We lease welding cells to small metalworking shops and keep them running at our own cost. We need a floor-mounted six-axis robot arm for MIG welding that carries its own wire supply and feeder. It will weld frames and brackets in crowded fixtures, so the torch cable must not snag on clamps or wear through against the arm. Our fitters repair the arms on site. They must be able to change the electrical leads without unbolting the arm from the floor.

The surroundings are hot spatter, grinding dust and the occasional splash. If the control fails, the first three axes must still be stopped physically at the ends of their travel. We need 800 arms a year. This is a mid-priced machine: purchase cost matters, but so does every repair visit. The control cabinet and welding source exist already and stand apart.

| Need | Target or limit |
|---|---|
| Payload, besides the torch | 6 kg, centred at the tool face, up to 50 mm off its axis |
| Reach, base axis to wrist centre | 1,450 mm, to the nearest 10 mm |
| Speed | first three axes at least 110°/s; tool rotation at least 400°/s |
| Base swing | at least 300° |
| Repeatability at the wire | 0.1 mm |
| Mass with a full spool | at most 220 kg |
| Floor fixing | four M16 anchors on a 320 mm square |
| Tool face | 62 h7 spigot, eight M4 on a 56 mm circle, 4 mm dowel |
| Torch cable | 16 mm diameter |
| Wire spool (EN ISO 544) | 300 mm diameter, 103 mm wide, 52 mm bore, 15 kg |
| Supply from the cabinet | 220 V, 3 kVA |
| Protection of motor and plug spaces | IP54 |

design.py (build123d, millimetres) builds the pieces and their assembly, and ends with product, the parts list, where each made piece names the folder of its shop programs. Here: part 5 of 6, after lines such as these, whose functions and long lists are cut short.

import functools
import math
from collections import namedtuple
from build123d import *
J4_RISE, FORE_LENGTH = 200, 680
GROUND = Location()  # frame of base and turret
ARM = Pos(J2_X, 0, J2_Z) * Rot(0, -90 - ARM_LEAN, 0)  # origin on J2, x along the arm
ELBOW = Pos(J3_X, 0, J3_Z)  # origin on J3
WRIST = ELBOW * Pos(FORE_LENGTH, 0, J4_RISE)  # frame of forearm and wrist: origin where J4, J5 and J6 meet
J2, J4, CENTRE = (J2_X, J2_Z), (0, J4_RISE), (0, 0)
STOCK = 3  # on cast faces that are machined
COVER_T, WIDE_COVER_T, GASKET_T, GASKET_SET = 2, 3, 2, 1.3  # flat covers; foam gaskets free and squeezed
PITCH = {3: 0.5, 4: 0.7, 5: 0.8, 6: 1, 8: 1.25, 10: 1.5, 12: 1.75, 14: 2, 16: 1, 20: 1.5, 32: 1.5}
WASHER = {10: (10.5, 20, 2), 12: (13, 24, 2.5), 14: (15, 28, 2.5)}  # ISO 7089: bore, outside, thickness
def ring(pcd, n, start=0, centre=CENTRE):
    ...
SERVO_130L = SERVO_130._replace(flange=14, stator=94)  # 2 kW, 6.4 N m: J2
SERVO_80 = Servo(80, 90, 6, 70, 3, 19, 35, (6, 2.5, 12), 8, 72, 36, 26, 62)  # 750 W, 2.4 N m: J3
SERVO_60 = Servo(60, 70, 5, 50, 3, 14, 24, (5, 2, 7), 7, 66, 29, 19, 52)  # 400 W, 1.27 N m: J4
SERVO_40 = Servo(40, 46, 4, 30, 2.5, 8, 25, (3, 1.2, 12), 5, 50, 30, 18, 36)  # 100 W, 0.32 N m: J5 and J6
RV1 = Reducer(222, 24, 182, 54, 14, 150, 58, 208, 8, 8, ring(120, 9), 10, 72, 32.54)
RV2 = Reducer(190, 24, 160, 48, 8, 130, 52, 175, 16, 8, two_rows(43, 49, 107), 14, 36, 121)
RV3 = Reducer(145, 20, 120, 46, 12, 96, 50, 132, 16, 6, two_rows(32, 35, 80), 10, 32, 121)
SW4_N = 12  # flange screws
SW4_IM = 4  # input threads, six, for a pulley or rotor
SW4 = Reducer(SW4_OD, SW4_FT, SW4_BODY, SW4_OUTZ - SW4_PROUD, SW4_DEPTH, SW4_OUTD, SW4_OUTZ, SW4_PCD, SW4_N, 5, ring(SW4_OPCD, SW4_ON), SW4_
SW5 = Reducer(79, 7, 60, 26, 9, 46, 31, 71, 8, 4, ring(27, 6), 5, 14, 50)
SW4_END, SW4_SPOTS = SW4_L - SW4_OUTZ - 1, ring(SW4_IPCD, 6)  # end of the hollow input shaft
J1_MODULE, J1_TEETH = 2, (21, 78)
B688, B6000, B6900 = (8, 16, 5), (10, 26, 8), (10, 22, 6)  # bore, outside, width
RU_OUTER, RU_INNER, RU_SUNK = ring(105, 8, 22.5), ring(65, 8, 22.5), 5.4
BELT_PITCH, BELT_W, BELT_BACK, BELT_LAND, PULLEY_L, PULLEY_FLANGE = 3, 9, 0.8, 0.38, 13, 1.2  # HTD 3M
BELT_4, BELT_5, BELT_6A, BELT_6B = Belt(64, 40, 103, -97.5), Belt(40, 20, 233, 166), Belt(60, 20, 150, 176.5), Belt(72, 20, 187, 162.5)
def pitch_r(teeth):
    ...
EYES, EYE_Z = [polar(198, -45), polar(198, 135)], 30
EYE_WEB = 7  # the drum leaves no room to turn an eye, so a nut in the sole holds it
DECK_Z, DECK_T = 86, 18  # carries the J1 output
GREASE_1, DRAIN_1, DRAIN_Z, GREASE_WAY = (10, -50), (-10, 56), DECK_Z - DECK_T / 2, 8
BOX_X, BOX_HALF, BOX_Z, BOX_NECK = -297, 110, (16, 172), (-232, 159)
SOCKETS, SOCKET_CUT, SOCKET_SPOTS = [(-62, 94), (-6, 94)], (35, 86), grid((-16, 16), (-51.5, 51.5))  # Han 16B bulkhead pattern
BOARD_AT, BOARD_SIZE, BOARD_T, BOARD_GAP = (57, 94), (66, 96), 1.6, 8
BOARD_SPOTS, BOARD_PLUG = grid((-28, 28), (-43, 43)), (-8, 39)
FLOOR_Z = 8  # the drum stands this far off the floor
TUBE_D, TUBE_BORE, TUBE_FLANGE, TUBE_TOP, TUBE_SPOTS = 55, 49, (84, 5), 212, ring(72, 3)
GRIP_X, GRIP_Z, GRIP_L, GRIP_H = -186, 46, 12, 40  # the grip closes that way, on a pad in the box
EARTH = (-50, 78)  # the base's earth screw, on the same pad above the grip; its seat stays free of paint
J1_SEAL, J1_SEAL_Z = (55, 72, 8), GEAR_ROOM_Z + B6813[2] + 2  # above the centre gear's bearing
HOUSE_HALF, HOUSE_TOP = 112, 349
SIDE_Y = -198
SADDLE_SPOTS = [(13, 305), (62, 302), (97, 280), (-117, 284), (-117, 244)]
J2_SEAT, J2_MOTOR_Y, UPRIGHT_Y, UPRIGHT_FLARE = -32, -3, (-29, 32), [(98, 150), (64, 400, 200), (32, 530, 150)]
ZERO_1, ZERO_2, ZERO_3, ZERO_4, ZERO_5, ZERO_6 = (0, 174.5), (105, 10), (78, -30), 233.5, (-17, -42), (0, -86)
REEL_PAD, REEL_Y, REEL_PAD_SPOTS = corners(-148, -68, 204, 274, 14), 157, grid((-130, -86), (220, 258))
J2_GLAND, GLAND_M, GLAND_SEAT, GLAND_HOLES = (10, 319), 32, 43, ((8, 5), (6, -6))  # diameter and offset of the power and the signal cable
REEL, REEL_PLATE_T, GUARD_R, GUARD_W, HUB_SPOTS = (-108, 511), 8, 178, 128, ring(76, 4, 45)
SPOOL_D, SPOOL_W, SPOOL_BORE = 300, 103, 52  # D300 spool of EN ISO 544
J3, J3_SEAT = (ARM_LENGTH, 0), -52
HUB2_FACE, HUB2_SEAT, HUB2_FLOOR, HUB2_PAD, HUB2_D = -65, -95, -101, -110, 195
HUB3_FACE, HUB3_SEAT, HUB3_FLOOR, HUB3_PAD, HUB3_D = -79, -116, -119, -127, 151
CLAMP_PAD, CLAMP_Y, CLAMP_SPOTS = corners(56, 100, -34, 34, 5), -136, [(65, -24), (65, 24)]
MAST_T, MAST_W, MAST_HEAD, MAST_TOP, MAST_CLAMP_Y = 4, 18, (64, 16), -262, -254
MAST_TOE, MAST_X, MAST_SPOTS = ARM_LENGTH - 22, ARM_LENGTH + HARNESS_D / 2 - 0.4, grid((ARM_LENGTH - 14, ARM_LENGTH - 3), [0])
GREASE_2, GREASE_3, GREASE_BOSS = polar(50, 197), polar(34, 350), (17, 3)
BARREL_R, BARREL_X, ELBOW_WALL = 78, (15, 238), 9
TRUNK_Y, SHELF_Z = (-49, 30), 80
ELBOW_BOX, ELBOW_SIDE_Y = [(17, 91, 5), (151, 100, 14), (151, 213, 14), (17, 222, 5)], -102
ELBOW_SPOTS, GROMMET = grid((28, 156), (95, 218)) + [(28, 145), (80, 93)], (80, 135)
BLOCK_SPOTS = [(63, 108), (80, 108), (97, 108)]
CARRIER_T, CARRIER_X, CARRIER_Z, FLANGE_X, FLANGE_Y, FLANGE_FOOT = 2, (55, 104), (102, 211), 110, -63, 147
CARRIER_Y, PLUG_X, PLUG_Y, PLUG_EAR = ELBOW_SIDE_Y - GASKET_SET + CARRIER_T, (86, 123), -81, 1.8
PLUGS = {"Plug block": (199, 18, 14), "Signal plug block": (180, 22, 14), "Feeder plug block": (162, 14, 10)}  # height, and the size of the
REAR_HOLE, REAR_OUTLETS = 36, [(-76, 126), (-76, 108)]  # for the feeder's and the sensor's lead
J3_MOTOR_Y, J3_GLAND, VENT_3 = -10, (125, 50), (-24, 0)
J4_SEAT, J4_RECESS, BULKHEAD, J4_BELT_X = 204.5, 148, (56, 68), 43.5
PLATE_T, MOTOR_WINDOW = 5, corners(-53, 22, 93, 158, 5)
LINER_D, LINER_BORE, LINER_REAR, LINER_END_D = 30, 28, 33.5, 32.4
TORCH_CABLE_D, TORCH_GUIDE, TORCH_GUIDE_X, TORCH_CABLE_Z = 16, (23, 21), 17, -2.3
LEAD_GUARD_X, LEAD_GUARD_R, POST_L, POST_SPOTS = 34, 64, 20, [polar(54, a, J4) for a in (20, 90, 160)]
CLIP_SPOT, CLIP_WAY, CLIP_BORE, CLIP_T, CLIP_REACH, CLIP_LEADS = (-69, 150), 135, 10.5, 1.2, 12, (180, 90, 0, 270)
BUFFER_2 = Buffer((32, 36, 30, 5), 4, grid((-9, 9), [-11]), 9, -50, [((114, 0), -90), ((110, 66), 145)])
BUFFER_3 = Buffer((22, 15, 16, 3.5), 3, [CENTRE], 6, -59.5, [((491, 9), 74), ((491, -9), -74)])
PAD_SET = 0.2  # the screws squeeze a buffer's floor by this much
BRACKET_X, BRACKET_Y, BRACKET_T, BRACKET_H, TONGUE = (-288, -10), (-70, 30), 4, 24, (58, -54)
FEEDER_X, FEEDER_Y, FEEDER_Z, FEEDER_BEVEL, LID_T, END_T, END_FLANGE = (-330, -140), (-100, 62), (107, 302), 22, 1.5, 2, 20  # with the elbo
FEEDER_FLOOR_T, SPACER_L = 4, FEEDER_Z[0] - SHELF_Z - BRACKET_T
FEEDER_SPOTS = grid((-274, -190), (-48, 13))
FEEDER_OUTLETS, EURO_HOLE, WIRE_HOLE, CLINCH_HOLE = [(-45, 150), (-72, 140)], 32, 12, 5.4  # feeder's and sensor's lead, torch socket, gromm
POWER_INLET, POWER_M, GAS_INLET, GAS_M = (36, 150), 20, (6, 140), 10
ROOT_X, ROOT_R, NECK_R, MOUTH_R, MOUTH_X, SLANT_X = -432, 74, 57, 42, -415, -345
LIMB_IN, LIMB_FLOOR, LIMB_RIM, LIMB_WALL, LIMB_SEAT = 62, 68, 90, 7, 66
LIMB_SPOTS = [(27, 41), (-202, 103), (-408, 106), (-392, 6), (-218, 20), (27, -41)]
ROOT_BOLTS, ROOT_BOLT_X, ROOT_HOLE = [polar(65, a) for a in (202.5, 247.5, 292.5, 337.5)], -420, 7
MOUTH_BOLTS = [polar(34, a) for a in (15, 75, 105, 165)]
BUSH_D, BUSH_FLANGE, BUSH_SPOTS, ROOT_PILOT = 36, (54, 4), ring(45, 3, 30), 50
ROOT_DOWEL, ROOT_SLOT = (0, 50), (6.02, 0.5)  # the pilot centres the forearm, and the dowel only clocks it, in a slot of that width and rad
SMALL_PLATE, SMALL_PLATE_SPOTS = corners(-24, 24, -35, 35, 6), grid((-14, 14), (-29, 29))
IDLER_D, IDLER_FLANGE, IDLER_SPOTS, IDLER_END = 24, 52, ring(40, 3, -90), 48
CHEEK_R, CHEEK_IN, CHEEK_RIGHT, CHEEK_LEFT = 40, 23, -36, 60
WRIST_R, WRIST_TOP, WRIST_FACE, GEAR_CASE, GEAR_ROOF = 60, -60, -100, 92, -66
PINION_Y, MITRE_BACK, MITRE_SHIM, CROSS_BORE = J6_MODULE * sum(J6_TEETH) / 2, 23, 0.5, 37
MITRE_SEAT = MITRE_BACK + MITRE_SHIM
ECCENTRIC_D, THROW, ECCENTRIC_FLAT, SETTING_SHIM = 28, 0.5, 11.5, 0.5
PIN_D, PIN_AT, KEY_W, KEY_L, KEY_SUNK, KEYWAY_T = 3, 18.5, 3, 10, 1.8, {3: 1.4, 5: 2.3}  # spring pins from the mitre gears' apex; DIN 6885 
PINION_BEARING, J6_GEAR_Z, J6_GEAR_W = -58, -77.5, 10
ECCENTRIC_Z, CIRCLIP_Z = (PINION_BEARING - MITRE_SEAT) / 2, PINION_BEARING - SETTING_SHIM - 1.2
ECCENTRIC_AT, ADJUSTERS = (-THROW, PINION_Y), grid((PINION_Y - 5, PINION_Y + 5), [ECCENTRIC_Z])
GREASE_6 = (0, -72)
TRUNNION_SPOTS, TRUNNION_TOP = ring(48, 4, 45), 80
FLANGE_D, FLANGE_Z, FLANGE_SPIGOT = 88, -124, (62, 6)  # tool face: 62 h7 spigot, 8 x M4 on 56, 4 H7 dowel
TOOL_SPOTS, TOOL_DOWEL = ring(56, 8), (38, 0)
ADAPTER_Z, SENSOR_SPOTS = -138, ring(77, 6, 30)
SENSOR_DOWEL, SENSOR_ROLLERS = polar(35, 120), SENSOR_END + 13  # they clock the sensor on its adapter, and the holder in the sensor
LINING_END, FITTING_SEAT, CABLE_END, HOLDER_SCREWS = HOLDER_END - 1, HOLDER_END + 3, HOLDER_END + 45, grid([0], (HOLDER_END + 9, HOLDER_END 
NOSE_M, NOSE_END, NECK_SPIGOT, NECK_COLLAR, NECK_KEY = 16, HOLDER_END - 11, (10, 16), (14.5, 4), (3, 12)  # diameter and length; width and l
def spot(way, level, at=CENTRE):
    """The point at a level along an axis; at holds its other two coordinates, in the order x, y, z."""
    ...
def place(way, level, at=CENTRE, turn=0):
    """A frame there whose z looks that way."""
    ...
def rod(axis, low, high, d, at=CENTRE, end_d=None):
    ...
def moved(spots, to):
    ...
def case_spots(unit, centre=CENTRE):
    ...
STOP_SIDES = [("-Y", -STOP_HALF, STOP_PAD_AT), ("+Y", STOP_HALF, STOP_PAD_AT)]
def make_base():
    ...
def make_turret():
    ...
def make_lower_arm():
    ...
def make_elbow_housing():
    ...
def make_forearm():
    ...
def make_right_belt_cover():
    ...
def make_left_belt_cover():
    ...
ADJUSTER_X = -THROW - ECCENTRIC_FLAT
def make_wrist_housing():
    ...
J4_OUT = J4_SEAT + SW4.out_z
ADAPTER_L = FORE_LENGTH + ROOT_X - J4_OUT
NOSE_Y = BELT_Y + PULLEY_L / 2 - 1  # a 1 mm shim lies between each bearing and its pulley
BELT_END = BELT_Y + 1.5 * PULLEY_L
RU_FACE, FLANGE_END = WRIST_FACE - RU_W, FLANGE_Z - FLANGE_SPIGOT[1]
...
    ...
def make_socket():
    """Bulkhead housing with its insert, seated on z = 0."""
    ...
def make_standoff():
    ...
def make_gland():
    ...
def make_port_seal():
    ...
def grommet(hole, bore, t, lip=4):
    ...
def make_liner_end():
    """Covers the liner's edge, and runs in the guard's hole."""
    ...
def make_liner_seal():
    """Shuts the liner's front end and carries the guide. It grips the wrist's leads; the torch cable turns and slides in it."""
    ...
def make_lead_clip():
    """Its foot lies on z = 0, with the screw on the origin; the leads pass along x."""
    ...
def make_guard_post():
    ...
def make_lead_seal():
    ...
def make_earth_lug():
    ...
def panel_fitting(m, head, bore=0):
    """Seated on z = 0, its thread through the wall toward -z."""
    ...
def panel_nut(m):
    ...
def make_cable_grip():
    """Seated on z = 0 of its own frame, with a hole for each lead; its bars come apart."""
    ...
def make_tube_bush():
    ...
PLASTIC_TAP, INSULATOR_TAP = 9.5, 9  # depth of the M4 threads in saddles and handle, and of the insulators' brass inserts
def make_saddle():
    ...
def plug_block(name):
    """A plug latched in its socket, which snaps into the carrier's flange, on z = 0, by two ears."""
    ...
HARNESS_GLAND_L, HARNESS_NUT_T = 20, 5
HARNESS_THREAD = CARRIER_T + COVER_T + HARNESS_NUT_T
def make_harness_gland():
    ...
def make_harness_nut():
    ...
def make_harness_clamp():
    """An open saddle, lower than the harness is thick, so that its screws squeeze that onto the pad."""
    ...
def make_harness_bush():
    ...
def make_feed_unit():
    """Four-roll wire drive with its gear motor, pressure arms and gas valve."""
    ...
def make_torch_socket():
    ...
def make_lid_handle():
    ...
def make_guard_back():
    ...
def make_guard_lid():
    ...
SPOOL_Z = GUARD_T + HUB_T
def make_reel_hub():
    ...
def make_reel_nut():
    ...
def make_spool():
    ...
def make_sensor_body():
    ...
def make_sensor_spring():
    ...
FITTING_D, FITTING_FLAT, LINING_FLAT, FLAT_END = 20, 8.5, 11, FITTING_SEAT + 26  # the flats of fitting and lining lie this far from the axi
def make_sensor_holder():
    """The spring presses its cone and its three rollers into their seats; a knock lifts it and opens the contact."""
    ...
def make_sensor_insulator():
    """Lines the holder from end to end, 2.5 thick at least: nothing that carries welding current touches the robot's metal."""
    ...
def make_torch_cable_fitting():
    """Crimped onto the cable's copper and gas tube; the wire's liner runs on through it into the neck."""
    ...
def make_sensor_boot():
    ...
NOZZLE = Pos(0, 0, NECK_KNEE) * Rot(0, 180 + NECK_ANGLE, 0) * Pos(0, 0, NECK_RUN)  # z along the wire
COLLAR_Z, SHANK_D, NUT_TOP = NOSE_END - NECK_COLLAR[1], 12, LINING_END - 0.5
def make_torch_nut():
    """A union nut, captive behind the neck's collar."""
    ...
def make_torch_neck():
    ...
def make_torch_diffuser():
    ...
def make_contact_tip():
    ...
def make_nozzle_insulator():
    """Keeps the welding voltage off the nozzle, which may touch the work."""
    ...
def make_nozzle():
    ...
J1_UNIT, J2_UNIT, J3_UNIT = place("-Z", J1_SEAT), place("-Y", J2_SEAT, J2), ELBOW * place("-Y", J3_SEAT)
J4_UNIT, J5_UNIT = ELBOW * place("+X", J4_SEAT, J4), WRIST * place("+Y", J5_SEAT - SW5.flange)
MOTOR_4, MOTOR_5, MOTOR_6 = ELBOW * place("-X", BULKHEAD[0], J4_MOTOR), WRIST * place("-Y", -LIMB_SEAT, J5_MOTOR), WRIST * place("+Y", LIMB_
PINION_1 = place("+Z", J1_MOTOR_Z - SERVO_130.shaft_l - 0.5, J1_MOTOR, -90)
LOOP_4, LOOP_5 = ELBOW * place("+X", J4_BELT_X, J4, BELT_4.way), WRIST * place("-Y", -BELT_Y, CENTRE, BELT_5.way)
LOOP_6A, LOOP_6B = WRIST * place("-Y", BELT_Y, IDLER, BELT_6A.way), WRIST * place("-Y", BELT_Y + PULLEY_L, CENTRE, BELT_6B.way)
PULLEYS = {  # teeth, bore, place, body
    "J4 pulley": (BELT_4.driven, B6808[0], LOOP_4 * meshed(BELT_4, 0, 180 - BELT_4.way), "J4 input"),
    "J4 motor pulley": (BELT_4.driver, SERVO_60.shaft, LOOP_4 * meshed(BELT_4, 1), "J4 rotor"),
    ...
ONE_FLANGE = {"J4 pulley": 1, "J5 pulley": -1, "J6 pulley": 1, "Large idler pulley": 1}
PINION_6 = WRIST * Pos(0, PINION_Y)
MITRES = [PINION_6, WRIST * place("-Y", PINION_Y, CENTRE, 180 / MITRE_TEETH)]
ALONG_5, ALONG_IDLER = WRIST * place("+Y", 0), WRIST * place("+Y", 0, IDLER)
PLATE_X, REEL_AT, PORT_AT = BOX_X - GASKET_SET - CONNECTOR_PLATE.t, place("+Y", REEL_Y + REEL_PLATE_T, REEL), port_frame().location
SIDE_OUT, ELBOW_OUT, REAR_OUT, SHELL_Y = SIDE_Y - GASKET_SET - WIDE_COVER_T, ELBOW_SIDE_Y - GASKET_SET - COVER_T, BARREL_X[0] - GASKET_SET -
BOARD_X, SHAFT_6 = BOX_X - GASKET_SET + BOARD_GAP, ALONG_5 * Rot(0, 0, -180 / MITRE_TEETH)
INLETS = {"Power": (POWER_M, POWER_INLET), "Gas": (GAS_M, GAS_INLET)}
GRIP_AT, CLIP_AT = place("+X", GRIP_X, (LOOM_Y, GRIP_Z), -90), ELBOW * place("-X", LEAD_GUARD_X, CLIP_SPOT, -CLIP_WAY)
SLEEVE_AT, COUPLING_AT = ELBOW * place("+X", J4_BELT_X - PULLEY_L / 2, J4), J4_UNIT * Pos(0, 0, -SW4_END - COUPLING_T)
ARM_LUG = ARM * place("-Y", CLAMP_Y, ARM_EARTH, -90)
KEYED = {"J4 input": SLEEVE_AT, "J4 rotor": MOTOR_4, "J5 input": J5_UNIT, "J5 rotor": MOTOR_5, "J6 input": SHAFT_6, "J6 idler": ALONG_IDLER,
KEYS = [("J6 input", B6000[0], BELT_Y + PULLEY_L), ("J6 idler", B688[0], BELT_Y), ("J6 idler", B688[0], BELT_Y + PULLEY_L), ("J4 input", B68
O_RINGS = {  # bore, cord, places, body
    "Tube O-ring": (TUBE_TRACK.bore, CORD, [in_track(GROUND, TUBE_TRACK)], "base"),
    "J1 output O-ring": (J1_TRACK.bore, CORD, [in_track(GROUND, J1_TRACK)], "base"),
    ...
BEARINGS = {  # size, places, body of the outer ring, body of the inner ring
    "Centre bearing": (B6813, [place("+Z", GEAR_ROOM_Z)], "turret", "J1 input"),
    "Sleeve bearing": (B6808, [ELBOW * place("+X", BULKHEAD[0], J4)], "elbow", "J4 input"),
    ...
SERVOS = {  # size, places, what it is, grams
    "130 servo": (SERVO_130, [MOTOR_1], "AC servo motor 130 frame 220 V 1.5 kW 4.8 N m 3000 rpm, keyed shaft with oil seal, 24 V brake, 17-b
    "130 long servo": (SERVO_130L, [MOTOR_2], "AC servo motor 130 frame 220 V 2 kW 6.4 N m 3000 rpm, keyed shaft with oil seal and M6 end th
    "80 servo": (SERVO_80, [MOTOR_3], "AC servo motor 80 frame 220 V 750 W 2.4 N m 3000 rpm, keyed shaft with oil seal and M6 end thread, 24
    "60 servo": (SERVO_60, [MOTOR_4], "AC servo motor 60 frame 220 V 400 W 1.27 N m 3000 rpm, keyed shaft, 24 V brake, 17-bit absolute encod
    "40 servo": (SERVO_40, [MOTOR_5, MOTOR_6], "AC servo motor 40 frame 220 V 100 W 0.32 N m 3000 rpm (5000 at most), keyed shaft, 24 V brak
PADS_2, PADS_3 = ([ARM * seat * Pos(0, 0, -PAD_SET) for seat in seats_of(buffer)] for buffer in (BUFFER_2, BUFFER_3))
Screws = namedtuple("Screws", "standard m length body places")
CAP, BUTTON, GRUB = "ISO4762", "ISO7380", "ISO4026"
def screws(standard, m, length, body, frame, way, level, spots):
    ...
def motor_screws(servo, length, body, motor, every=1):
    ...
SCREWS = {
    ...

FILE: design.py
    "Handle screw": screws(BUTTON, 4, 10, "elbow", ELBOW, "-Z", FEEDER_Z[1] - LID_T, LATCH_SPOTS),
    "J4 output screw": screws(CAP, 5, 20, "forearm", ELBOW, "+X", J4_OUT + ADAPTER_L - 5.5, moved(SW4.out_spots, J4)),
    "Root screw": screws(CAP, 6, 25, "forearm", WRIST, "+X", ROOT_BOLT_X, ROOT_BOLTS),
    "Mouth screw": screws(CAP, 6, 35, "forearm", WRIST, "+X", MOUTH_X + STOCK, MOUTH_BOLTS),
    "Bush screw": screws(BUTTON, 4, 12, "forearm", WRIST, "+X", MOUTH_X + STOCK + BUSH_FLANGE[1], BUSH_SPOTS),
    "J5 case screw": screws(CAP, SW5.m, 16, "forearm", J5_UNIT, "-Z", 0, case_spots(SW5)),
    "J5 motor screw": motor_screws(SERVO_40, 10, "forearm", MOTOR_5, 2),
    "J6 motor screw": motor_screws(SERVO_40, 10, "forearm", MOTOR_6, 2),
    "J5 plate screw": screws(CAP, 4, 12, "forearm", MOTOR_5, "+Z", PLATE_T, SMALL_PLATE_SPOTS),
    "J6 plate screw": screws(CAP, 4, 12, "forearm", MOTOR_6, "+Z", PLATE_T, SMALL_PLATE_SPOTS),
    "Idler screw": screws(BUTTON, 4, 12, "forearm", ALONG_IDLER, "+Z", LIMB_SEAT + PLATE_T, IDLER_SPOTS),
    "Belt cover screw": Screws(CAP, 4, 16, "forearm", [WRIST * place(way, side * (SHELL_Y + 9), at) for way, side in (("-Y", -1), ("+Y", 1)) for at in LIMB_SPOTS]),
    "J5 output screw": screws(CAP, SW5.out_m, 16, "wrist", WRIST, "+Y", -CHEEK_IN - 4, SW5.out_spots),
    "Trunnion screw": screws(CAP, 4, 30, "wrist", WRIST, "+Y", TRUNNION_TOP, TRUNNION_SPOTS),
    "J6 bearing screw": screws(CAP, 5, 20, "wrist", WRIST, "-Z", RU_FACE + RU_SUNK, RU_OUTER),
    "Wrist grease plug": screws(GRUB, 6, 8, "wrist", WRIST, "-Y", 1.5 - WRIST_R, [GREASE_6]),
    "Adjuster screw": screws(GRUB, 5, 12, "wrist", WRIST, "-X", ADJUSTER_X - 12, ADJUSTERS),
    "J5 zero plug": screws(GRUB, 5, 5, "forearm", WRIST, "-Y", -LIMB_FLOOR, [ZERO_5]),
    "J6 zero plug": screws(GRUB, 5, 5, "wrist", WRIST, "-X", -WRIST_R, [ZERO_6]),
    "Flange screw": screws(CAP, 5, 25, "flange", WRIST, "-Z", FLANGE_Z + 5, RU_INNER),
    "Adapter screw": screws(CAP, 4, 12, "flange", WRIST, "-Z", ADAPTER_Z + 4.5, TOOL_SPOTS),
    "Sensor screw": screws(CAP, 4, 12, "flange", WRIST, "-Z", ADAPTER_Z - 3, SENSOR_SPOTS),
    "Holder screw": screws(GRUB, 5, 5, "flange", WRIST, "-Y", -LINING_FLAT - 5, HOLDER_SCREWS),
    **{f"{name} set screw": screws(GRUB, 3, 3, body, at, "+X", bore / 2 + 3, [CENTRE]) for name, (_, bore, at, body) in PULLEYS.items()}}


def fitted(name):
    s = SCREWS[name]
    return [at * screw(s.standard, s.m, s.length) for at in s.places]


def each(places, piece):
    return [at * piece for at in places]


def servo_parts(name, make):
    return each(SERVOS[name][1], make(SERVOS[name][0]))


def bearing_rings(name, outer):
    return each(BEARINGS[name][1], bearing_ring(BEARINGS[name][0], outer))


def o_rings(name):
    return each(O_RINGS[name][2], o_ring(*O_RINGS[name][:2]))


def plug_at(name):
    return ELBOW * place("+X", FLANGE_X, (PLUG_Y, PLUGS[name][0])) * plug_block(name)


def pulley_at(name):
    teeth, bore, at, body = PULLEYS[name]
    width = SERVO_60.key[0] if body == "J4 rotor" else KEY_W
    cuts = [Pos(0, -width / 2, -BELT_END) * Solid.make_box(bore / 2 + KEYWAY_T[width], width, 3 * BELT_END)]
    if name == "Large idler pulley":  # the idler's screws are tightened through these, with the belts on
        cuts += [rod("Z", LIMB_SEAT, BELT_END, 10, hole) for hole in IDLER_SPOTS]
    return at * (pulley(teeth, bore, (ONE_FLANGE[name],) if name in ONE_FLANGE else (-1, 1)) - [at.inverse() * KEYED[body] * cut for cut in cuts])


if __name__ == "__main__":
    assembly = Compound(children=[
        GROUND * make_base(),  # Base-1
        *each([Pos(*at, EYE_Z) * Rot(0, 0, -45) for at in EYES], make_lifting_eye()),  # Lifting eye
        *each([place("-Z", EYE_Z - EYE_WEB, at) for at in EYES], washer(12)),  # Eye washer
        *each([place("-Z", EYE_Z - EYE_WEB - WASHER[12][2], at) for at in EYES], make_eye_nut()),  # Eye nut
        *each([place(*side) * Pos(0, 0, -PAD_SET) for side in STOP_SIDES], make_stop_pad()),  # Stop pad
        place("+Z", FLOOR_Z - COVER_T) * make_bottom_plate(),  # Bottom plate-1
        place("+Z", DECK_Z - DECK_T) * make_cable_tube(),  # Cable tube-1
        *each([place("-X", GRIP_X, EARTH), ARM_LUG], make_earth_lug()),  # Earth lug
        GRIP_AT * make_cable_grip(),  # Cable grip-1
        *each([place("-Z", DECK_Z - DECK_T - TUBE_FLANGE[1]), place("+Z", TUBE_TOP)], make_tube_bush()),  # Tube bush
        place("+X", BOX_X - GASKET_T) * make_connector_gasket(),  # Connector gasket-1
        place("+X", PLATE_X) * make_connector_plate(),  # Connector plate-1
        place("-X", PLATE_X, SOCKETS[0]) * make_socket(),  # Socket-1
        place("-X", PLATE_X, SOCKETS[1]) * make_socket(),  # Signal socket-1
        *each([place("+X", BOX_X - GASKET_SET, at) for at in moved(BOARD_SPOTS, BOARD_AT)], make_standoff()),  # Standoff
        place("+X", BOARD_X, BOARD_AT) * make_battery_board(),  # Battery board-1
        J1_UNIT * reducer_output(RV1, [(DRAIN_1[0], -DRAIN_1[1])]),  # J1 reducer output-1
        J1_UNIT * reducer_case(RV1),  # J1 reducer case-1
        J1_UNIT * reducer_ring(RV1),  # J1 reducer O-ring-1
        J1_UNIT * Rot(0, 0, 90 / J1_TEETH[1]) * make_j1_centre_gear(),  # J1 centre gear-1
        GROUND * make_turret(),  # Turret-1
        place("+Z", J1_SEAL_Z) * rings([(J1_SEAL[1] + 0.3, 0, J1_SEAL[2])], [(J1_SEAL[0] + 6, 0, 5), (J1_SEAL[0] - 0.6, 5, J1_SEAL[2])]),  # Tube seal-1
        PINION_1 * make_j1_pinion(),  # J1 pinion-1
        *servo_parts("130 servo", servo_stator),  # 130 servo stator
        *servo_parts("130 servo", servo_brake),  # 130 servo brake
        *servo_parts("130 servo", servo_encoder),  # 130 servo encoder
        *servo_parts("130 servo", servo_rotor),  # 130 servo rotor
        *servo_parts("130 long servo", servo_stator),  # 130 long servo stator
        *servo_parts("130 long servo", servo_brake),  # 130 long servo brake
        *servo_parts("130 long servo", servo_encoder),  # 130 long servo encoder
        *servo_parts("130 long servo", servo_rotor),  # 130 long servo rotor
        *servo_parts("80 servo", servo_stator),  # 80 servo stator
        *servo_parts("80 servo", servo_brake),  # 80 servo brake
        *servo_parts("80 servo", servo_encoder),  # 80 servo encoder
        *servo_parts("80 servo", servo_rotor),  # 80 servo rotor
        *servo_parts("60 servo", servo_stator),  # 60 servo stator
        *servo_parts("60 servo", servo_brake),  # 60 servo brake
        *servo_parts("60 servo", servo_encoder),  # 60 servo encoder
        *servo_parts("60 servo", servo_rotor),  # 60 servo rotor
        *servo_parts("40 servo", servo_stator),  # 40 servo stator
        *servo_parts("40 servo", servo_brake),  # 40 servo brake
        *servo_parts("40 servo", servo_encoder),  # 40 servo encoder
        *servo_parts("40 servo", servo_rotor),  # 40 servo rotor
        place("+Z", HOUSE_TOP) * make_turret_top_gasket(),  # Turret top gasket-1
        place("+Z", HOUSE_TOP + GASKET_SET) * make_turret_top_cover(),  # Turret top cover-1
        place("-Y", SIDE_Y) * make_turret_side_gasket(),  # Turret side gasket-1
        place("-Y", SIDE_Y - GASKET_SET) * make_turret_side_cover(),  # Turret side cover-1
        *each([place("+Y", SIDE_Y - GASKET_SET, at) for at in SADDLE_SPOTS], make_saddle()),  # Cable saddle
        PORT_AT * make_port_seal(),  # Port seal-1
        PORT_AT * make_cable_port(),  # Cable port-1
        *each([place("+Y", HOUSE_HALF - 1, J2_GLAND), ELBOW * place("+Y", TRUNK_Y[1] - 1, J3_GLAND)], make_gland()),  # Cable gland
        J2_UNIT * reducer_case(RV2),  # J2 reducer case-1
        J2_UNIT * reducer_ring(RV2),  # J2 reducer O-ring-1
        J2_UNIT * input_gear(RV2, SERVO_130L, J2_SEAT - J2_MOTOR_Y),  # J2 input gear-1
        ARM * place("-Y", J2_SEAT) * reducer_output(RV2, [GREASE_2]),  # J2 reducer output-1
        place("-Y", REEL_Y + REEL_PLATE_T) * make_reel_bracket(),  # Reel bracket-1
        REEL_AT * make_guard_back(),  # Reel guard back-1
        REEL_AT * make_reel_hub(),  # Reel hub-1
        REEL_AT * make_spool(),  # Wire spool-1
        REEL_AT * make_reel_nut(),  # Reel nut-1
        REEL_AT * make_guard_lid(),  # Reel guard lid-1
        ARM * make_lower_arm(),  # Lower arm-1
        ARM * place("-Y", CLAMP_Y, (CLAMP_SPOTS[0][0], 0)) * make_harness_clamp(),  # Harness clamp-1
        ARM * place("-X", MAST_X, (MAST_CLAMP_Y, 0)) * make_harness_clamp(),  # Harness clamp-2
        ARM * make_harness_bracket(),  # Harness bracket-1
        ARM * make_harness_bush(),  # Harness bush-1
        *each(PADS_2, make_stop_pad(*BUFFER_2[:3])),  # J2 stop pad
        *each(PADS_3, make_stop_pad(*BUFFER_3[:3])),  # J3 stop pad
        *each([ARM * place("-Y", HUB2_SEAT, at) for at in RV2.out_spots], washer(RV2.out_m)),  # J2 washer
        *each([ARM * place("-Y", HUB3_SEAT, at) for at in moved(RV3.out_spots, J3)], washer(RV3.out_m)),  # J3 washer
        ARM * place("-Y", J3_SEAT, J3) * reducer_output(RV3, [GREASE_3]),  # J3 reducer output-1
        J3_UNIT * reducer_case(RV3),  # J3 reducer case-1
        J3_UNIT * reducer_ring(RV3),  # J3 reducer O-ring-1
        J3_UNIT * Rot(0, 0, -90) * input_gear(RV3, SERVO_80, J3_SEAT - J3_MOTOR_Y),  # J3 input gear-1
        ELBOW * make_elbow_housing(),  # Elbow housing-1
        J4_UNIT * Rot(0, 0, 180 / SW4_N) * make_sw4_housing(),  # J4 reducer case-1
        J4_UNIT * make_sw4_output(),  # J4 reducer output-1
        J4_UNIT * make_sw4_input_shaft(),  # J4 wave generator-1
        COUPLING_AT * make_j4_coupling(),  # J4 coupling-1
        SLEEVE_AT * make_j4_sleeve(),  # J4 sleeve-1
        ELBOW * place("+X", BULKHEAD[0] - PLATE_T) * make_j4_motor_plate(),  # J4 motor plate-1
        LOOP_4 * timing_belt(BELT_4),  # J4 belt-1
        ELBOW * place("-Y", ELBOW_SIDE_Y) * make_elbow_side_gasket(),  # Elbow side gasket-1
        ELBOW * place("-Y", ELBOW_SIDE_Y - GASKET_SET) * make_elbow_side_cover(),  # Elbow side cover-1
        ELBOW * make_plug_carrier(),  # Plug carrier-1
        *each([ELBOW * place("+Y", CARRIER_Y, at) for at in BLOCK_SPOTS], make_clinch_nut()),  # Carrier nut
        ELBOW * place("+Y", CARRIER_Y, GROMMET) * make_harness_gland(),  # Harness gland-1
        ELBOW * place("-Y", ELBOW_OUT, GROMMET) * make_harness_nut(),  # Harness gland nut-1
        plug_at("Plug block"),  # Plug block-1
        plug_at("Signal plug block"),  # Signal plug block-1
        plug_at("Feeder plug block"),  # Feeder plug block-1
        ELBOW * place("+X", BARREL_X[0] - GASKET_T) * make_elbow_rear_gasket(),  # Elbow rear gasket-1
        ELBOW * place("+X", REAR_OUT) * make_elbow_rear_cover(),  # Elbow rear cover-1
        ELBOW * place("+X", REAR_OUT, J4) * grommet(REAR_HOLE, TORCH_CABLE_D + 0.4, COVER_T),  # Torch cable grommet-1
        *each([ELBOW * place("+X", *at) for at in ((REAR_OUT, REAR_OUTLETS[0]), (FEEDER_X[0], FEEDER_OUTLETS[0]), (FEEDER_X[0], J4))], grommet(WIRE_HOLE, 8, COVER_T, 2)),  # Lead grommet
        *each([ELBOW * place("+X", *at) for at in ((REAR_OUT, REAR_OUTLETS[1]), (FEEDER_X[0], FEEDER_OUTLETS[1]))], grommet(WIRE_HOLE, 4, COVER_T, 2)),  # Sensor lead grommet
        ELBOW * make_feeder_bracket(),  # Feeder bracket-1
        *each([ELBOW * place("+Z", SHELF_Z + BRACKET_T, at) for at in FEEDER_SPOTS], make_insulator()),  # Insulator
        ELBOW * place("+Z", FEEDER_Z[0]) * make_feeder_floor(),  # Feeder floor-1
        ELBOW * make_feed_unit(),  # Feed unit-1
        ELBOW * make_feeder_front(),  # Feeder front-1
        ELBOW * make_feeder_rear(),  # Feeder rear-1
        *each([ELBOW * place(way, y + to * END_T, at) for at in LID_SPOTS for way, y, to in zip(("+Y", "-Y"), END_Y, (1, -1))], make_clinch_nut()),  # Clinch nut
        ELBOW * place("-X", FEEDER_X[0], POWER_INLET) * panel_fitting(POWER_M, (24, 20)),  # Power socket-1
        ELBOW * place("+X", FEEDER_X[0] + END_T, POWER_INLET) * panel_nut(POWER_M),  # Power nut-1
        ELBOW * place("-X", FEEDER_X[0], GAS_INLET) * panel_fitting(GAS_M, (7, 20), 4),  # Gas nipple-1
        ELBOW * place("+X", FEEDER_X[0] + END_T, GAS_INLET) * panel_nut(GAS_M),  # Gas nut-1
        ELBOW * place("+X", FEEDER_X[1], J4) * make_torch_socket(),  # Torch socket-1
        ELBOW * make_feeder_lid(),  # Feeder lid-1
        ELBOW * place("+Z", FEEDER_Z[1], (LATCH_SPOTS[0][0], LATCH_SPOTS[0][1] + 16)) * make_lid_handle(),  # Lid handle-1
        ELBOW * place("+X", J4_OUT, J4) * make_j4_flange(),  # J4 flange-1
        WRIST * make_forearm(),  # Forearm-1
        WRIST * make_lead_seal(),  # Lead seal-1
        WRIST * place("+X", MOUTH_X + STOCK) * make_liner_bush(),  # Liner bush-1
        WRIST * place("+X", MOUTH_X + STOCK) * make_liner_seal(),  # Liner seal-1
        ELBOW * place("+X", LINER_REAR, J4) * make_j4_liner(),  # J4 liner-1
        ELBOW * place("+X", LINER_REAR, J4) * make_liner_end(),  # Liner end bush-1
        ELBOW * place("+X", TORCH_GUIDE_X, (0, J4_RISE + TORCH_CABLE_Z)) * make_torch_guide(),  # Torch guide-1
        *each([ELBOW * place("-X", BULKHEAD[0], at) for at in POST_SPOTS], make_guard_post()),  # Guard post
        ELBOW * place("+X", LEAD_GUARD_X) * make_lead_guard(),  # Lead guard-1
        ELBOW * place("+X", LEAD_GUARD_X + COVER_T, CLIP_SPOT) * make_clinch_nut(),  # Clip nut-1
        CLIP_AT * make_lead_clip(),  # Lead clip-1
        J5_UNIT * reducer_case(SW5),  # J5 reducer case-1
        J5_UNIT * reducer_output(SW5),  # J5 reducer output-1
        J5_UNIT * make_j5_unit_input(),  # J5 wave generator-1
        *each([MOTOR_5, MOTOR_6], make_wrist_motor_plate()),  # Wrist motor plate
        LOOP_5 * timing_belt(BELT_5),  # J5 belt-1
        LOOP_6A * timing_belt(BELT_6A),  # J6 motor belt-1

        LOOP_6B * timing_belt(BELT_6B),  # J6 wrist belt-1
        ALONG_IDLER * make_idler_seat(),  # Idler seat-1
        ALONG_IDLER * make_idler_shaft(),  # Idler shaft-1
        ALONG_IDLER * make_idler_spacer(),  # Idler spacer-1
        ALONG_IDLER * Pos(0, 0, IDLER_TOP) * rings([(10.4, 0, 1)], [(B688[0], 0, 1)]),  # Idler shim-1
        *each([WRIST * place("-Y", y) for y in (-LIMB_RIM, LIMB_RIM + GASKET_T)], make_belt_cover_gasket()),  # Belt cover gasket
        WRIST * Pos(0, -SHELL_Y) * make_right_belt_cover(),  # Right belt cover-1
        WRIST * Pos(0, SHELL_Y) * make_left_belt_cover(),  # Left belt cover-1
        WRIST * make_wrist_housing(),  # Wrist housing-1
        ALONG_5 * Pos(0, 0, CHEEK_IN + 1) * pierced(rings([(CROSS_BORE + 0.08, 0, 4)]), (CROSS_BORE - 2, 1, 4, [CENTRE])),  # Core plug-1
        ALONG_5 * Pos(0, 0, CHEEK_LEFT) * make_trunnion_shim(),  # Trunnion shim-1
        ALONG_5 * make_trunnion(),  # Trunnion-1
        SHAFT_6 * make_j6_input_shaft(),  # J6 input shaft-1
        ALONG_5 * make_input_spacer(),  # Input spacer-1
        *each([KEYED[body] * key_at(d, level) for body, d, level in KEYS], make_key()),  # Key
        ALONG_5 * Pos(0, 0, NOSE_Y) * rings([(15, 0, 1)], [(B6000[0], 0, 1)]),  # Input shim-1
        *each(MITRES, make_mitre_gear()),  # Mitre gear
        *each(MITRES, pierced(rod("Z", -MITRE_SEAT, -MITRE_BACK, 13.5), (B6000[0] + 0.1, -MITRE_SEAT, -MITRE_BACK, [CENTRE]))),  # Mitre shim
        *each([at * place("+X", 0, (0, -PIN_AT)) for at in MITRES], make_spring_pin()),  # Spring pin
        PINION_6 * Rot(0, 0, 90) * make_j6_pinion_shaft(),  # J6 pinion shaft-1
        PINION_6 * make_pinion_spacer(),  # Pinion spacer-1
        WRIST * Pos(*ECCENTRIC_AT) * Rot(0, 0, 180) * make_eccentric_bush(),  # Eccentric bush-1
        WRIST * Pos(*ECCENTRIC_AT, PINION_BEARING - SETTING_SHIM) * make_bush_shim(),  # Bush shim-1
        WRIST * Pos(*ECCENTRIC_AT, CIRCLIP_Z) * make_circlip(),  # Circlip-1
        WRIST * Rot(0, 0, 90) * make_j6_ring_gear(),  # J6 ring gear-1
        WRIST * make_j6_outer_ring(),  # J6 bearing outer ring-1
        WRIST * make_j6_inner_ring(),  # J6 bearing inner ring-1
        WRIST * make_tool_flange(),  # Tool flange-1
        *each([WRIST * place("+Z", FLANGE_Z - 5.5, TOOL_DOWEL), WRIST * place("+Z", ADAPTER_Z - 4.5, SENSOR_DOWEL)], rings([(4, 0, 10)])),  # Dowel
        WRIST * place("+X", ROOT_X - 8, ROOT_DOWEL) * rings([(6, 0, 16)]),  # Root dowel-1
        WRIST * make_sensor_adapter(),  # Sensor adapter-1
        WRIST * make_sensor_body(),  # Sensor body-1
        WRIST * make_sensor_spring(),  # Sensor spring-1
        WRIST * make_sensor_holder(),  # Sensor holder-1
        WRIST * make_sensor_boot(),  # Sensor boot-1
        WRIST * make_sensor_insulator(),  # Sensor insulator-1
        WRIST * make_torch_cable_fitting(),  # Torch cable fitting-1
        WRIST * make_torch_nut(),  # Torch nut-1
        WRIST * make_torch_neck(),  # Torch neck-1
        WRIST * NOZZLE * make_torch_diffuser(),  # Gas diffuser-1
        WRIST * NOZZLE * make_contact_tip(),  # Contact tip-1
        WRIST * NOZZLE * make_nozzle_insulator(),  # Nozzle insulator-1
        WRIST * NOZZLE * make_nozzle(),  # Gas nozzle-1
        *o_rings("Tube O-ring"),  # Tube O-ring
        *o_rings("J1 output O-ring"),  # J1 output O-ring
        *o_rings("Drain O-ring"),  # Drain O-ring
        *o_rings("Motor O-ring"),  # Motor O-ring
        *o_rings("J2 output O-ring"),  # J2 output O-ring
        *o_rings("J3 output O-ring"),  # J3 output O-ring
        *o_rings("J3 motor O-ring"),  # J3 motor O-ring
        *o_rings("Neck O-ring"),  # Neck O-ring
        *o_rings("Sleeve bearing O-ring"),  # Sleeve bearing O-ring
        *o_rings("Wrist bearing O-ring"),  # Wrist bearing O-ring
        pulley_at("J4 pulley"),  # J4 pulley-1
        pulley_at("J4 motor pulley"),  # J4 motor pulley-1
        pulley_at("J5 pulley"),  # J5 pulley-1
        pulley_at("J5 motor pulley"),  # J5 motor pulley-1
        pulley_at("J6 pulley"),  # J6 pulley-1
        pulley_at("Small idler pulley"),  # Small idler pulley-1
        pulley_at("Large idler pulley"),  # Large idler pulley-1
        pulley_at("J6 motor pulley"),  # J6 motor pulley-1
        *bearing_rings("Centre bearing", True),  # Centre bearing outer ring
        *bearing_rings("Centre bearing", False),  # Centre bearing inner ring
        *bearing_rings("Sleeve bearing", True),  # Sleeve bearing outer ring
        *bearing_rings("Sleeve bearing", False),  # Sleeve bearing inner ring
        *bearing_rings("Wrist bearing", True),  # Wrist bearing outer ring
        *bearing_rings("Wrist bearing", False),  # Wrist bearing inner ring
        *bearing_rings("Input bearing", True),  # Input bearing outer ring
        *bearing_rings("Input bearing", False),  # Input bearing inner ring
        *bearing_rings("Pinion bearing", True),  # Pinion bearing outer ring
        *bearing_rings("Pinion bearing", False),  # Pinion bearing inner ring
        *bearing_rings("Idler bearing", True),  # Idler bearing outer ring
        *bearing_rings("Idler bearing", False),  # Idler bearing inner ring
        *fitted("J1 output screw"),  # J1 output screw
        *fitted("Tube screw"),  # Tube screw
        *fitted("Earth screw"),  # Earth screw
        *fitted("Grip screw"),  # Grip screw
        *fitted("Deck plug"),  # Deck plug
        *fitted("Stop pad screw"),  # Stop pad screw
        *fitted("Stop peg"),  # Stop peg
        *fitted("Floor plug"),  # Floor plug
        *fitted("Bottom screw"),  # Bottom screw
        *fitted("Connector plate screw"),  # Connector plate screw
        *fitted("Socket screw"),  # Socket screw
        *fitted("Board screw"),  # Board screw
        *fitted("J1 case screw"),  # J1 case screw
        *fitted("J1 motor screw"),  # J1 motor screw
        *fitted("Pinion set screw"),  # Pinion set screw
        *fitted("J1 grease plug"),  # J1 grease plug
        *fitted("J1 drain plug"),  # J1 drain plug
        *fitted("J2 vent plug"),  # J2 vent plug
        *fitted("Top cover screw"),  # Top cover screw
        *fitted("Side cover screw"),  # Side cover screw
        *fitted("Saddle screw"),  # Saddle screw
        *fitted("Port screw"),  # Port screw
        *fitted("J2 case screw"),  # J2 case screw
        *fitted("J2 motor screw"),  # J2 motor screw
        *fitted("J2 end screw"),  # J2 end screw
        *fitted("Reel bracket screw"),  # Reel bracket screw
        *fitted("Reel hub screw"),  # Reel hub screw
        *fitted("J2 output screw"),  # J2 output screw
        *fitted("J3 output screw"),  # J3 output screw
        *fitted("Grease plug"),  # Grease plug
        *fitted("Clamp screw"),  # Clamp screw
        *fitted("J2 pad screw"),  # J2 pad screw
        *fitted("J3 pad screw"),  # J3 pad screw
        *fitted("Thread-locked bracket screw"),  # Thread-locked bracket screw
        *fitted("Thread-locked clamp screw"),  # Thread-locked clamp screw
        *fitted("Arm earth screw"),  # Arm earth screw
        *fitted("J3 case screw"),  # J3 case screw
        *fitted("J3 motor screw"),  # J3 motor screw
        *fitted("J3 end screw"),  # J3 end screw
        *fitted("J3 vent plug"),  # J3 vent plug
        *fitted("J4 case screw"),  # J4 case screw
        *fitted("Coupling screw"),  # Coupling screw
        *fitted("Sleeve screw"),  # Sleeve screw
        *fitted("J4 motor screw"),  # J4 motor screw
        *fitted("J4 plate screw"),  # J4 plate screw
        *fitted("Guard screw"),  # Guard screw
        *fitted("Clip screw"),  # Clip screw
        *fitted("Elbow cover screw"),  # Elbow cover screw
        *fitted("Carrier screw"),  # Carrier screw
        *fitted("Rear cover screw"),  # Rear cover screw
        *fitted("Bracket screw"),  # Bracket screw
        *fitted("Insulator screw"),  # Insulator screw
        *fitted("Feeder screw"),  # Feeder screw
        *fitted("Feeder end screw"),  # Feeder end screw
        *fitted("Torch socket screw"),  # Torch socket screw
        *fitted("Lid screw"),  # Lid screw
        *fitted("Handle screw"),  # Handle screw
        *fitted("J4 output screw"),  # J4 output screw
        *fitted("Root screw"),  # Root screw
        *fitted("Mouth screw"),  # Mouth screw
        *fitted("Bush screw"),  # Bush screw
        *fitted("J5 case screw"),  # J5 case screw
        *fitted("J5 motor screw"),  # J5 motor screw
        *fitted("J6 motor screw"),  # J6 motor screw
        *fitted("J5 plate screw"),  # J5 plate screw
        *fitted("J6 plate screw"),  # J6 plate screw
        *fitted("Idler screw"),  # Idler screw
        *fitted("Belt cover screw"),  # Belt cover screw
        *fitted("J5 output screw"),  # J5 output screw
        *fitted("Trunnion screw"),  # Trunnion screw
        *fitted("J6 bearing screw"),  # J6 bearing screw
        *fitted("Wrist grease plug"),  # Wrist grease plug
        *fitted("Adjuster screw"),  # Adjuster screw
        *fitted("J5 zero plug"),  # J5 zero plug
        *fitted("J6 zero plug"),  # J6 zero plug
        *fitted("Flange screw"),  # Flange screw
        *fitted("Adapter screw"),  # Adapter screw
        *fitted("Sensor screw"),  # Sensor screw
        *fitted("Holder screw"),  # Holder screw
        *fitted("J4 pulley set screw"),  # J4 pulley set screw
        *fitted("J4 motor pulley set screw"),  # J4 motor pulley set screw
        *fitted("J5 pulley set screw"),  # J5 pulley set screw
        *fitted("J5 motor pulley set screw"),  # J5 motor pulley set screw
        *fitted("J6 pulley set screw"),  # J6 pulley set screw
        *fitted("Small idler pulley set screw"),  # Small idler pulley set screw
        *fitted("Large idler pulley set screw"),  # Large idler pulley set screw
        *fitted("J6 motor pulley set screw"),  # J6 motor pulley set screw
    ])

    # ------------------------------------------------------------ the product
    def made(name, material, finish):
        return {name: {"folder": name.lower().replace(" ", "_"), "material": material, "finish": finish}}

    def bought(name, what, material, finish, grams=None, **more):
        return {name: {"bought": what, "material": material, "finish": finish, **({"grams": grams} if grams else {}), **more}}

    def threads(m, spots, start, end, male=False, way="+Z"):
        return [{"male": male, "d": m, "pitch": PITCH.get(m, 2), "from": spot(way, start, at), "to": spot(way, end, at)} for at in spots]

    def copies(name, count=None):
        return [f"{name}-{k + 1}" for k in range(count or len(SCREWS[name].places))]

    def ones(*names):
        return [name if name[-2] == "-" else name + "-1" for name in names]

    def reducer(axis, unit, what, finish, case, output):
        return {**bought(f"{axis} reducer case", what, "alloy steel", finish, case),
                **bought(f"{axis} reducer output", what, "bearing steel", "bright steel", output, threads=threads(unit.out_m, unit.out_spots, unit.out_z, unit.out_z - thread_depth(unit)))}

    ORANGE, WHITE, IRON, ALLOY, SHEET = "#f0561d paint", "#f2f2f2 paint", "cast iron", "aluminium A356", "steel DC01"
    RV1_NAME, RV2_NAME, RV3_NAME = "hollow cycloidal reducer 50C, 32.54 to 1, 490 N m, with centre gear", "cycloidal reducer 40E, 121 to 1, 412 N m", "cycloidal reducer 20E, 121 to 1, 167 N m"
    SW4_NAME, SW5_NAME = "strain wave reducer, hollow unit 32, 50 to 1, 76 N m, bore 36, output spigot 97", "strain wave reducer, shaft unit 17, 50 to 1, 16 N m, keyed input"
    RU_NAME, SENSOR_NAME, TORCH_NAME = "sealed bolted crossed roller bearing 55 x 120 x 15, spigot 94, plain holes in the inner ring", "torch collision sensor with insulated holder, 24 V break contact", "MIG robot torch 350 A, air cooled, 45 degree neck with keyed spigot and union nut"
    pieces = {
        **made("Base", IRON, ORANGE), **made("Turret", IRON, WHITE), **made("Lower arm", ALLOY, WHITE),
        **made("Elbow housing", ALLOY, WHITE), **made("Forearm", ALLOY, WHITE), **made("Wrist housing", ALLOY, WHITE),
        **made("Right belt cover", ALLOY, ORANGE), **made("Left belt cover", ALLOY, ORANGE),
        **made("Bottom plate", SHEET, ORANGE), **made("Connector plate", "mild steel S235", ORANGE), **made("Turret top cover", SHEET, ORANGE), **made("Turret side cover", SHEET, ORANGE),
        **made("Elbow side cover", SHEET, ORANGE), **made("Elbow rear cover", SHEET, ORANGE), **made("Feeder lid", SHEET, ORANGE),
        **made("Feeder front", SHEET, WHITE), **made("Feeder rear", SHEET, WHITE), **made("Feeder floor", "mild steel S235", WHITE),
        **made("Feeder bracket", "mild steel S235", "black paint"), **made("Reel bracket", "mild steel S235", "black paint"), **made("Harness bracket", "mild steel S235", "black paint"),
        **made("J4 motor plate", "mild steel S235", "zinc steel"), **made("Wrist motor plate", "mild steel S235", "zinc steel"),
        **made("Connector gasket", "foam", "black rubber"), **made("Turret top gasket", "foam", "black rubber"), **made("Turret side gasket", "foam", "black rubber"),
        **made("Elbow side gasket", "foam", "black rubber"), **made("Elbow rear gasket", "foam", "black rubber"), **made("Belt cover gasket", "foam", "black rubber"),
        **made("Cable tube", "steel C45", "bright steel"), **made("J4 sleeve", "steel C45", "bright steel"), **made("Trunnion", "steel C45", "bright steel"),
        **made("J4 coupling", "steel C45", "bright steel"), **made("Eccentric bush", "steel C45", "bright steel"), **made("Plug carrier", SHEET, "zinc steel"),
        **made("J6 input shaft", "steel C45", "bright steel"), **made("Idler shaft", "steel C45", "bright steel"), **made("Pinion spacer", "steel C45", "bright steel"),
        **made("Input spacer", "steel C45", "bright steel"), **made("Idler spacer", "steel C45", "bright steel"),
        **made("J1 pinion", "case-hardening steel 16MnCr5", "grey steel"), **made("J6 pinion shaft", "alloy steel 42CrMo4", "grey steel"), **made("J6 ring gear", "alloy steel 42CrMo4", "grey steel"),
        **made("Tool flange", "stainless steel 303", "stainless steel"), **made("J4 flange", "aluminium 6061-T6", WHITE), **made("Sensor adapter", "aluminium 6061-T6", "aluminium"),
        **made("Idler seat", "aluminium 6061-T6", "aluminium"), **made("J4 liner", "stainless steel 304", "stainless steel"), **made("Torch guide", "PTFE", "white plastic"),
        **made("Lead guard", SHEET, "zinc steel"), **made("Trunnion shim", "stainless steel 304", "stainless steel"),
        **made("Liner bush", "aluminium 6061-T6", "black anodised aluminium"), **made("Cable port", "acetal (POM)", "black plastic"), **made("Battery board", "FR4", "green plastic"),
        **reducer("J1", RV1, RV1_NAME, "grey steel", 6800, 6000), **reducer("J2", RV2, RV2_NAME, WHITE, 4600, 4400), **reducer("J3", RV3, RV3_NAME, WHITE, 2300, 2200),
        **reducer("J4", SW4, SW4_NAME, "grey steel", 3060, 900), **reducer("J5", SW5, SW5_NAME, "grey steel", 400, 240),
        **bought("J1 centre gear", RV1_NAME, "alloy steel", "grey steel", 2700), **bought("J2 input gear", RV2_NAME, "alloy steel", "grey steel", 220),
        **bought("J3 input gear", RV3_NAME, "alloy steel", "grey steel", 280), **bought("J5 wave generator", SW5_NAME, "alloy steel", "bright steel", 60),
        **bought("J4 wave generator", SW4_NAME, "alloy steel", "bright steel", 400, threads=threads(SW4_IM, SW4_SPOTS, -SW4_END, 4.5 - SW4_END)),
        **bought("J1 reducer O-ring", RV1_NAME, "rubber NBR", "black rubber"), **bought("J2 reducer O-ring", RV2_NAME, "rubber NBR", "black rubber"), **bought("J3 reducer O-ring", RV3_NAME, "rubber NBR", "black rubber"),
        **{k: v for name, (_, _, what, grams) in SERVOS.items() for part, share, material, finish in
           (("stator", 0.58, "steel", "black paint"), ("brake", 0.16, "steel", "black paint"), ("encoder", 0.04, "aluminium", "black paint"), ("rotor", 0.22, "steel", "bright steel"))
           for k, v in bought(f"{name} {part}", what, material, finish, round(share * grams)).items()},
        **{f"{name} {side} ring": {"bought": "sealed ball bearing {} x {} x {}".format(*size), "material": "bearing steel", "finish": "bright steel"} for name, (size, *_) in BEARINGS.items() for side in ("outer", "inner")},
        **{name: {"bought": f"timing pulley without hub, HTD 3M, {teeth} teeth, 9 mm belt, bore {bore} with keyway, "
                  + ("one flange" if name in ONE_FLANGE else "two flanges") + ", three web holes" * (name == "Large idler pulley"),
                  "material": "aluminium 6061", "finish": "aluminium",
                  "threads": threads(3, [CENTRE], bore / 2, pitch_r(teeth) - 1.5, way="+X")} for name, (teeth, bore, _, body) in PULLEYS.items()},
        **{name: {"bought": f"timing belt round-tooth 3 mm, 9 wide, endless, {belt.teeth * BELT_PITCH} long, {belt.teeth} teeth", "material": "rubber", "finish": "black rubber", "flexible": True}
           for name, belt in (("J4 belt", BELT_4), ("J5 belt", BELT_5), ("J6 motor belt", BELT_6A), ("J6 wrist belt", BELT_6B))},
        **{name: {"bought": f"{s.standard} M{s.m}x{s.length}", **({} if s.standard == BUTTON or s.body == "arm" else {"finish": "black steel"})} for name, s in SCREWS.items()},
        "Stop peg": {"bought": "ISO4762 M14x20", "finish": WHITE}, "Eye nut": {"bought": "ISO4032 M12"}, "Root dowel": {"bought": "ISO2338 6x16"},
        **{f"{name} washer": {"bought": f"ISO7089 M{m}"} for name, m in (("Eye", 12), ("J2", RV2.out_m), ("J3", RV3.out_m))},
        **{name: {"bought": f"ORING {bore}x{cord}", "material": "rubber NBR"} for name, (bore, cord, *_) in O_RINGS.items()},
        **bought("J6 bearing outer ring", RU_NAME, "bearing steel", "blackened steel", 650), **bought("J6 bearing inner ring", RU_NAME, "bearing steel", "blackened steel", 350),
        **bought("Mitre gear", "mitre gear module 1.25, 20 teeth, bore 10, case-hardened and ground, hub cross-drilled 3", "alloy steel", "blackened steel"),
        **bought("Mitre shim", "shim ring 10 x 13.5 x 0.5", "steel", "bright steel"),
        **bought("Bush shim", "shim ring 22 x 28, 0.5 as chosen from a set in steps of 0.02", "steel", "bright steel"),
        **bought("Spring pin", "slotted spring pin ISO 8752 3 x 20", "spring steel", "blackened steel"), **bought("Key", "parallel key DIN 6885 A 3 x 3 x 10", "steel C45", "bright steel"),
        **bought("Circlip", "internal circlip DIN 472 28 x 1.2", "spring steel", "blackened steel", flexible=True), "Dowel": {"bought": "ISO2338 4x10"},
        **bought("Idler shim", "shim ring 8 x 10.4 x 1", "steel", "bright steel"), **bought("Input shim", "shim ring 10 x 15 x 1", "steel", "bright steel"),
        **bought("Tube seal", "shaft seal 55 x 72 x 8", "rubber NBR", "black rubber"), **bought("Core plug", "cup core plug for a 37 bore, 4 high", "steel", WHITE),
        **bought("Lifting eye", "eye bolt DIN 580 M12", "steel", "chrome", 180, threads=threads(12, [CENTRE], 0, -20.5, True)),
        **bought("Earth lug", "ring terminal M5, 2.5 mm2", "copper", "tin"), "Clinch nut": {"bought": "CLINCH M4"},
        **bought("Socket", "heavy-duty modular bulkhead connector, size 16B, keyed, 400 V: 6 poles of 40 A, 20 of 16 A, 8 of 10 A and earth", "aluminium", "grey paint", 220),
        **bought("Signal socket", "heavy-duty bulkhead connector, size 16B, keyed, screened, 40 poles, 250 V 10 A", "aluminium", "grey paint", 220),
        **bought("Stop pad", "polyurethane buffer 44 x 14 x 25, 60 Shore D, for an M4 screw", "TPU", "black rubber"),
        **bought("J2 stop pad", "polyurethane buffer 32 x 36 x 30, 95 Shore A, for two M4 screws", "TPU", "white plastic"),
        **bought("J3 stop pad", "polyurethane buffer 22 x 15 x 16, 95 Shore A, for an M3 screw", "TPU", "white plastic"),
        **bought("Standoff", "hexagon standoff M3 x 8, male and female", "brass", "brass", threads=threads(3, [CENTRE], 0, -CONNECTOR_PLATE.t, True) + threads(3, [CENTRE], BOARD_GAP, 2)),
        **bought("Cable gland", "split cable gland M32 x 1.5, slit two-hole insert", "PA6", "black plastic", threads=threads(GLAND_M, [CENTRE], 0, -8, True)),
        **bought("Cable saddle", "cable tie saddle, M4", "PA6", "black plastic", threads=threads(4, [CENTRE], 0, PLASTIC_TAP)),
        **bought("Harness clamp", "saddle clamp 25, two holes", "steel", "zinc steel"), **bought("Harness bush", "slit cable entry insert 36 x 40 for a 25 cable", "rubber", "black rubber"),
        **bought("Harness gland", "split cable gland M32 x 1.5 with strain relief, for a 25 sleeve", "PA6", "black plastic", threads=threads(GLAND_M, [CENTRE], 0, -HARNESS_THREAD, True)),
        **bought("Harness gland nut", "split round lock nut M32 x 1.5", "PA6", "black plastic", threads=threads(GLAND_M, [CENTRE], 0, HARNESS_NUT_T)),
        **bought("Liner seal", "slit sealing insert for a 28 bore, five holes", "silicone", "black rubber"), **bought("Torch cable grommet", "rubber grommet 36 x 16", "rubber", "black rubber"),
        **bought("Lead grommet", "rubber grommet 12 x 8", "rubber", "black rubber"), **bought("Sensor lead grommet", "rubber grommet 12 x 4", "rubber", "black rubber"),
        **bought("Port seal", "slit sealing insert for a 34 hole and a 25 cable", "rubber", "black rubber"),
        **bought("Lead seal", "slit cable entry insert 26 x 26, four holes", "rubber", "black rubber"), **bought("Liner end bush", "push-on cable protection bush for a 30 tube", "PA6", "black plastic"),
        **bought("Lead clip", "cable P-clip 10.5, for an M4 screw", "PA6", "black plastic"), "Clip nut": {"bought": "CLINCH M4"}, "Carrier nut": {"bought": "CLINCH M4"},
        **bought("Guard post", "hexagon standoff M4 x 20, male and female", "brass", "brass", threads=threads(4, [CENTRE], 0, -8, True) + threads(4, [CENTRE], POST_L, POST_L - 8)),
        **bought("Cable grip", "stacking cable clamp bars with rubber liners, thirteen cables", "PA6", "black plastic"), **bought("Tube bush", "push-in cable protection bush for a 49 bore", "PA6", "black plastic"),
        **{k: v for name, poles in zip(PLUGS, (12, 15, 6)) for k, v in
           bought(name, f"keyed latching wire-to-wire connector pair, 4.14 pitch, {poles} poles, 600 V 9 A, snap-in socket for a 2 panel", "PA6", "white plastic").items()},
        **bought("Insulator", "stand-off insulator 16 x 23, brass inserts M6", "PA6-GF30", "black plastic",
                 threads=threads(6, [CENTRE], 0, INSULATOR_TAP) + threads(6, [CENTRE], SPACER_L, SPACER_L - INSULATOR_TAP)),
        **bought("Feed unit", "four-roll wire feed unit on an insulating foot, 24 V 80 W gear motor, with 24 V gas valve", "aluminium", "dark grey paint", 2600),
        **bought("Power socket", "insulated welding cable panel socket 400 A, M20", "brass", "black plastic", threads=threads(POWER_M, [CENTRE], 0, -12, True)),
        **bought("Gas nipple", "bulkhead hose nipple M10, bore 4", "brass", "brass", threads=threads(GAS_M, [CENTRE], 0, -12, True)),
        **{k: v for name, (m, _) in INLETS.items() for k, v in bought(f"{name} nut", f"lock nut M{m} x {PITCH[m]}", "brass", "brass", threads=threads(m, [CENTRE], 0, 6)).items()},
        **bought("Torch socket", "central torch socket 500 A with two control pins, insulated from its flange", "brass", "brass", threads=threads(4, ring(50, 4, 45), 0, 6)),
        **bought("Lid handle", "lid grip 48 x 32", "PA6", "black plastic", threads=threads(4, [(0, -16), (0, 16)], 0, PLASTIC_TAP)),
        **bought("Reel guard back", "spool cover 300, back", "PC", "clear"), **bought("Reel guard lid", "spool cover 300, lid", "PC", "clear"),
        **bought("Reel hub", "spool hub 51 with drag brake", "PA6", "black plastic", 350, threads=threads(40, [CENTRE], SPOOL_Z + SPOOL_W + 12, SPOOL_Z + SPOOL_W, True)),
        **bought("Reel nut", "spool hub nut M40 x 2", "PA6", "black plastic", threads=threads(40, [CENTRE], SPOOL_Z + SPOOL_W, SPOOL_Z + SPOOL_W + 12)),
        **bought("Wire spool", "welding wire spool D300, part used", "PS", "black plastic", 5000, prop=True),
        **bought("Sensor body", SENSOR_NAME, "aluminium", "aluminium", 330), **bought("Sensor spring", SENSOR_NAME, "spring steel", "bright steel", 60),
        **bought("Sensor holder", SENSOR_NAME, "aluminium", "aluminium", 240, threads=threads(5, HOLDER_SCREWS, -16.5, -LINING_FLAT, way="+Y")),
        **bought("Sensor boot", SENSOR_NAME, "rubber", "black rubber", 70),
        **bought("Sensor insulator", SENSOR_NAME, "PPS-GF40", "black plastic"),
        **bought("Torch cable fitting", "crimped end fitting of the 350 A torch cable, keyed neck seat, M16 x 1", "brass", "brass", threads=threads(NOSE_M, [CENTRE], NOSE_END, LINING_END + 2, True)),
        **bought("Torch nut", TORCH_NAME, "brass", "chrome", threads=threads(NOSE_M, [CENTRE], NUT_TOP, NOSE_END - 2)),
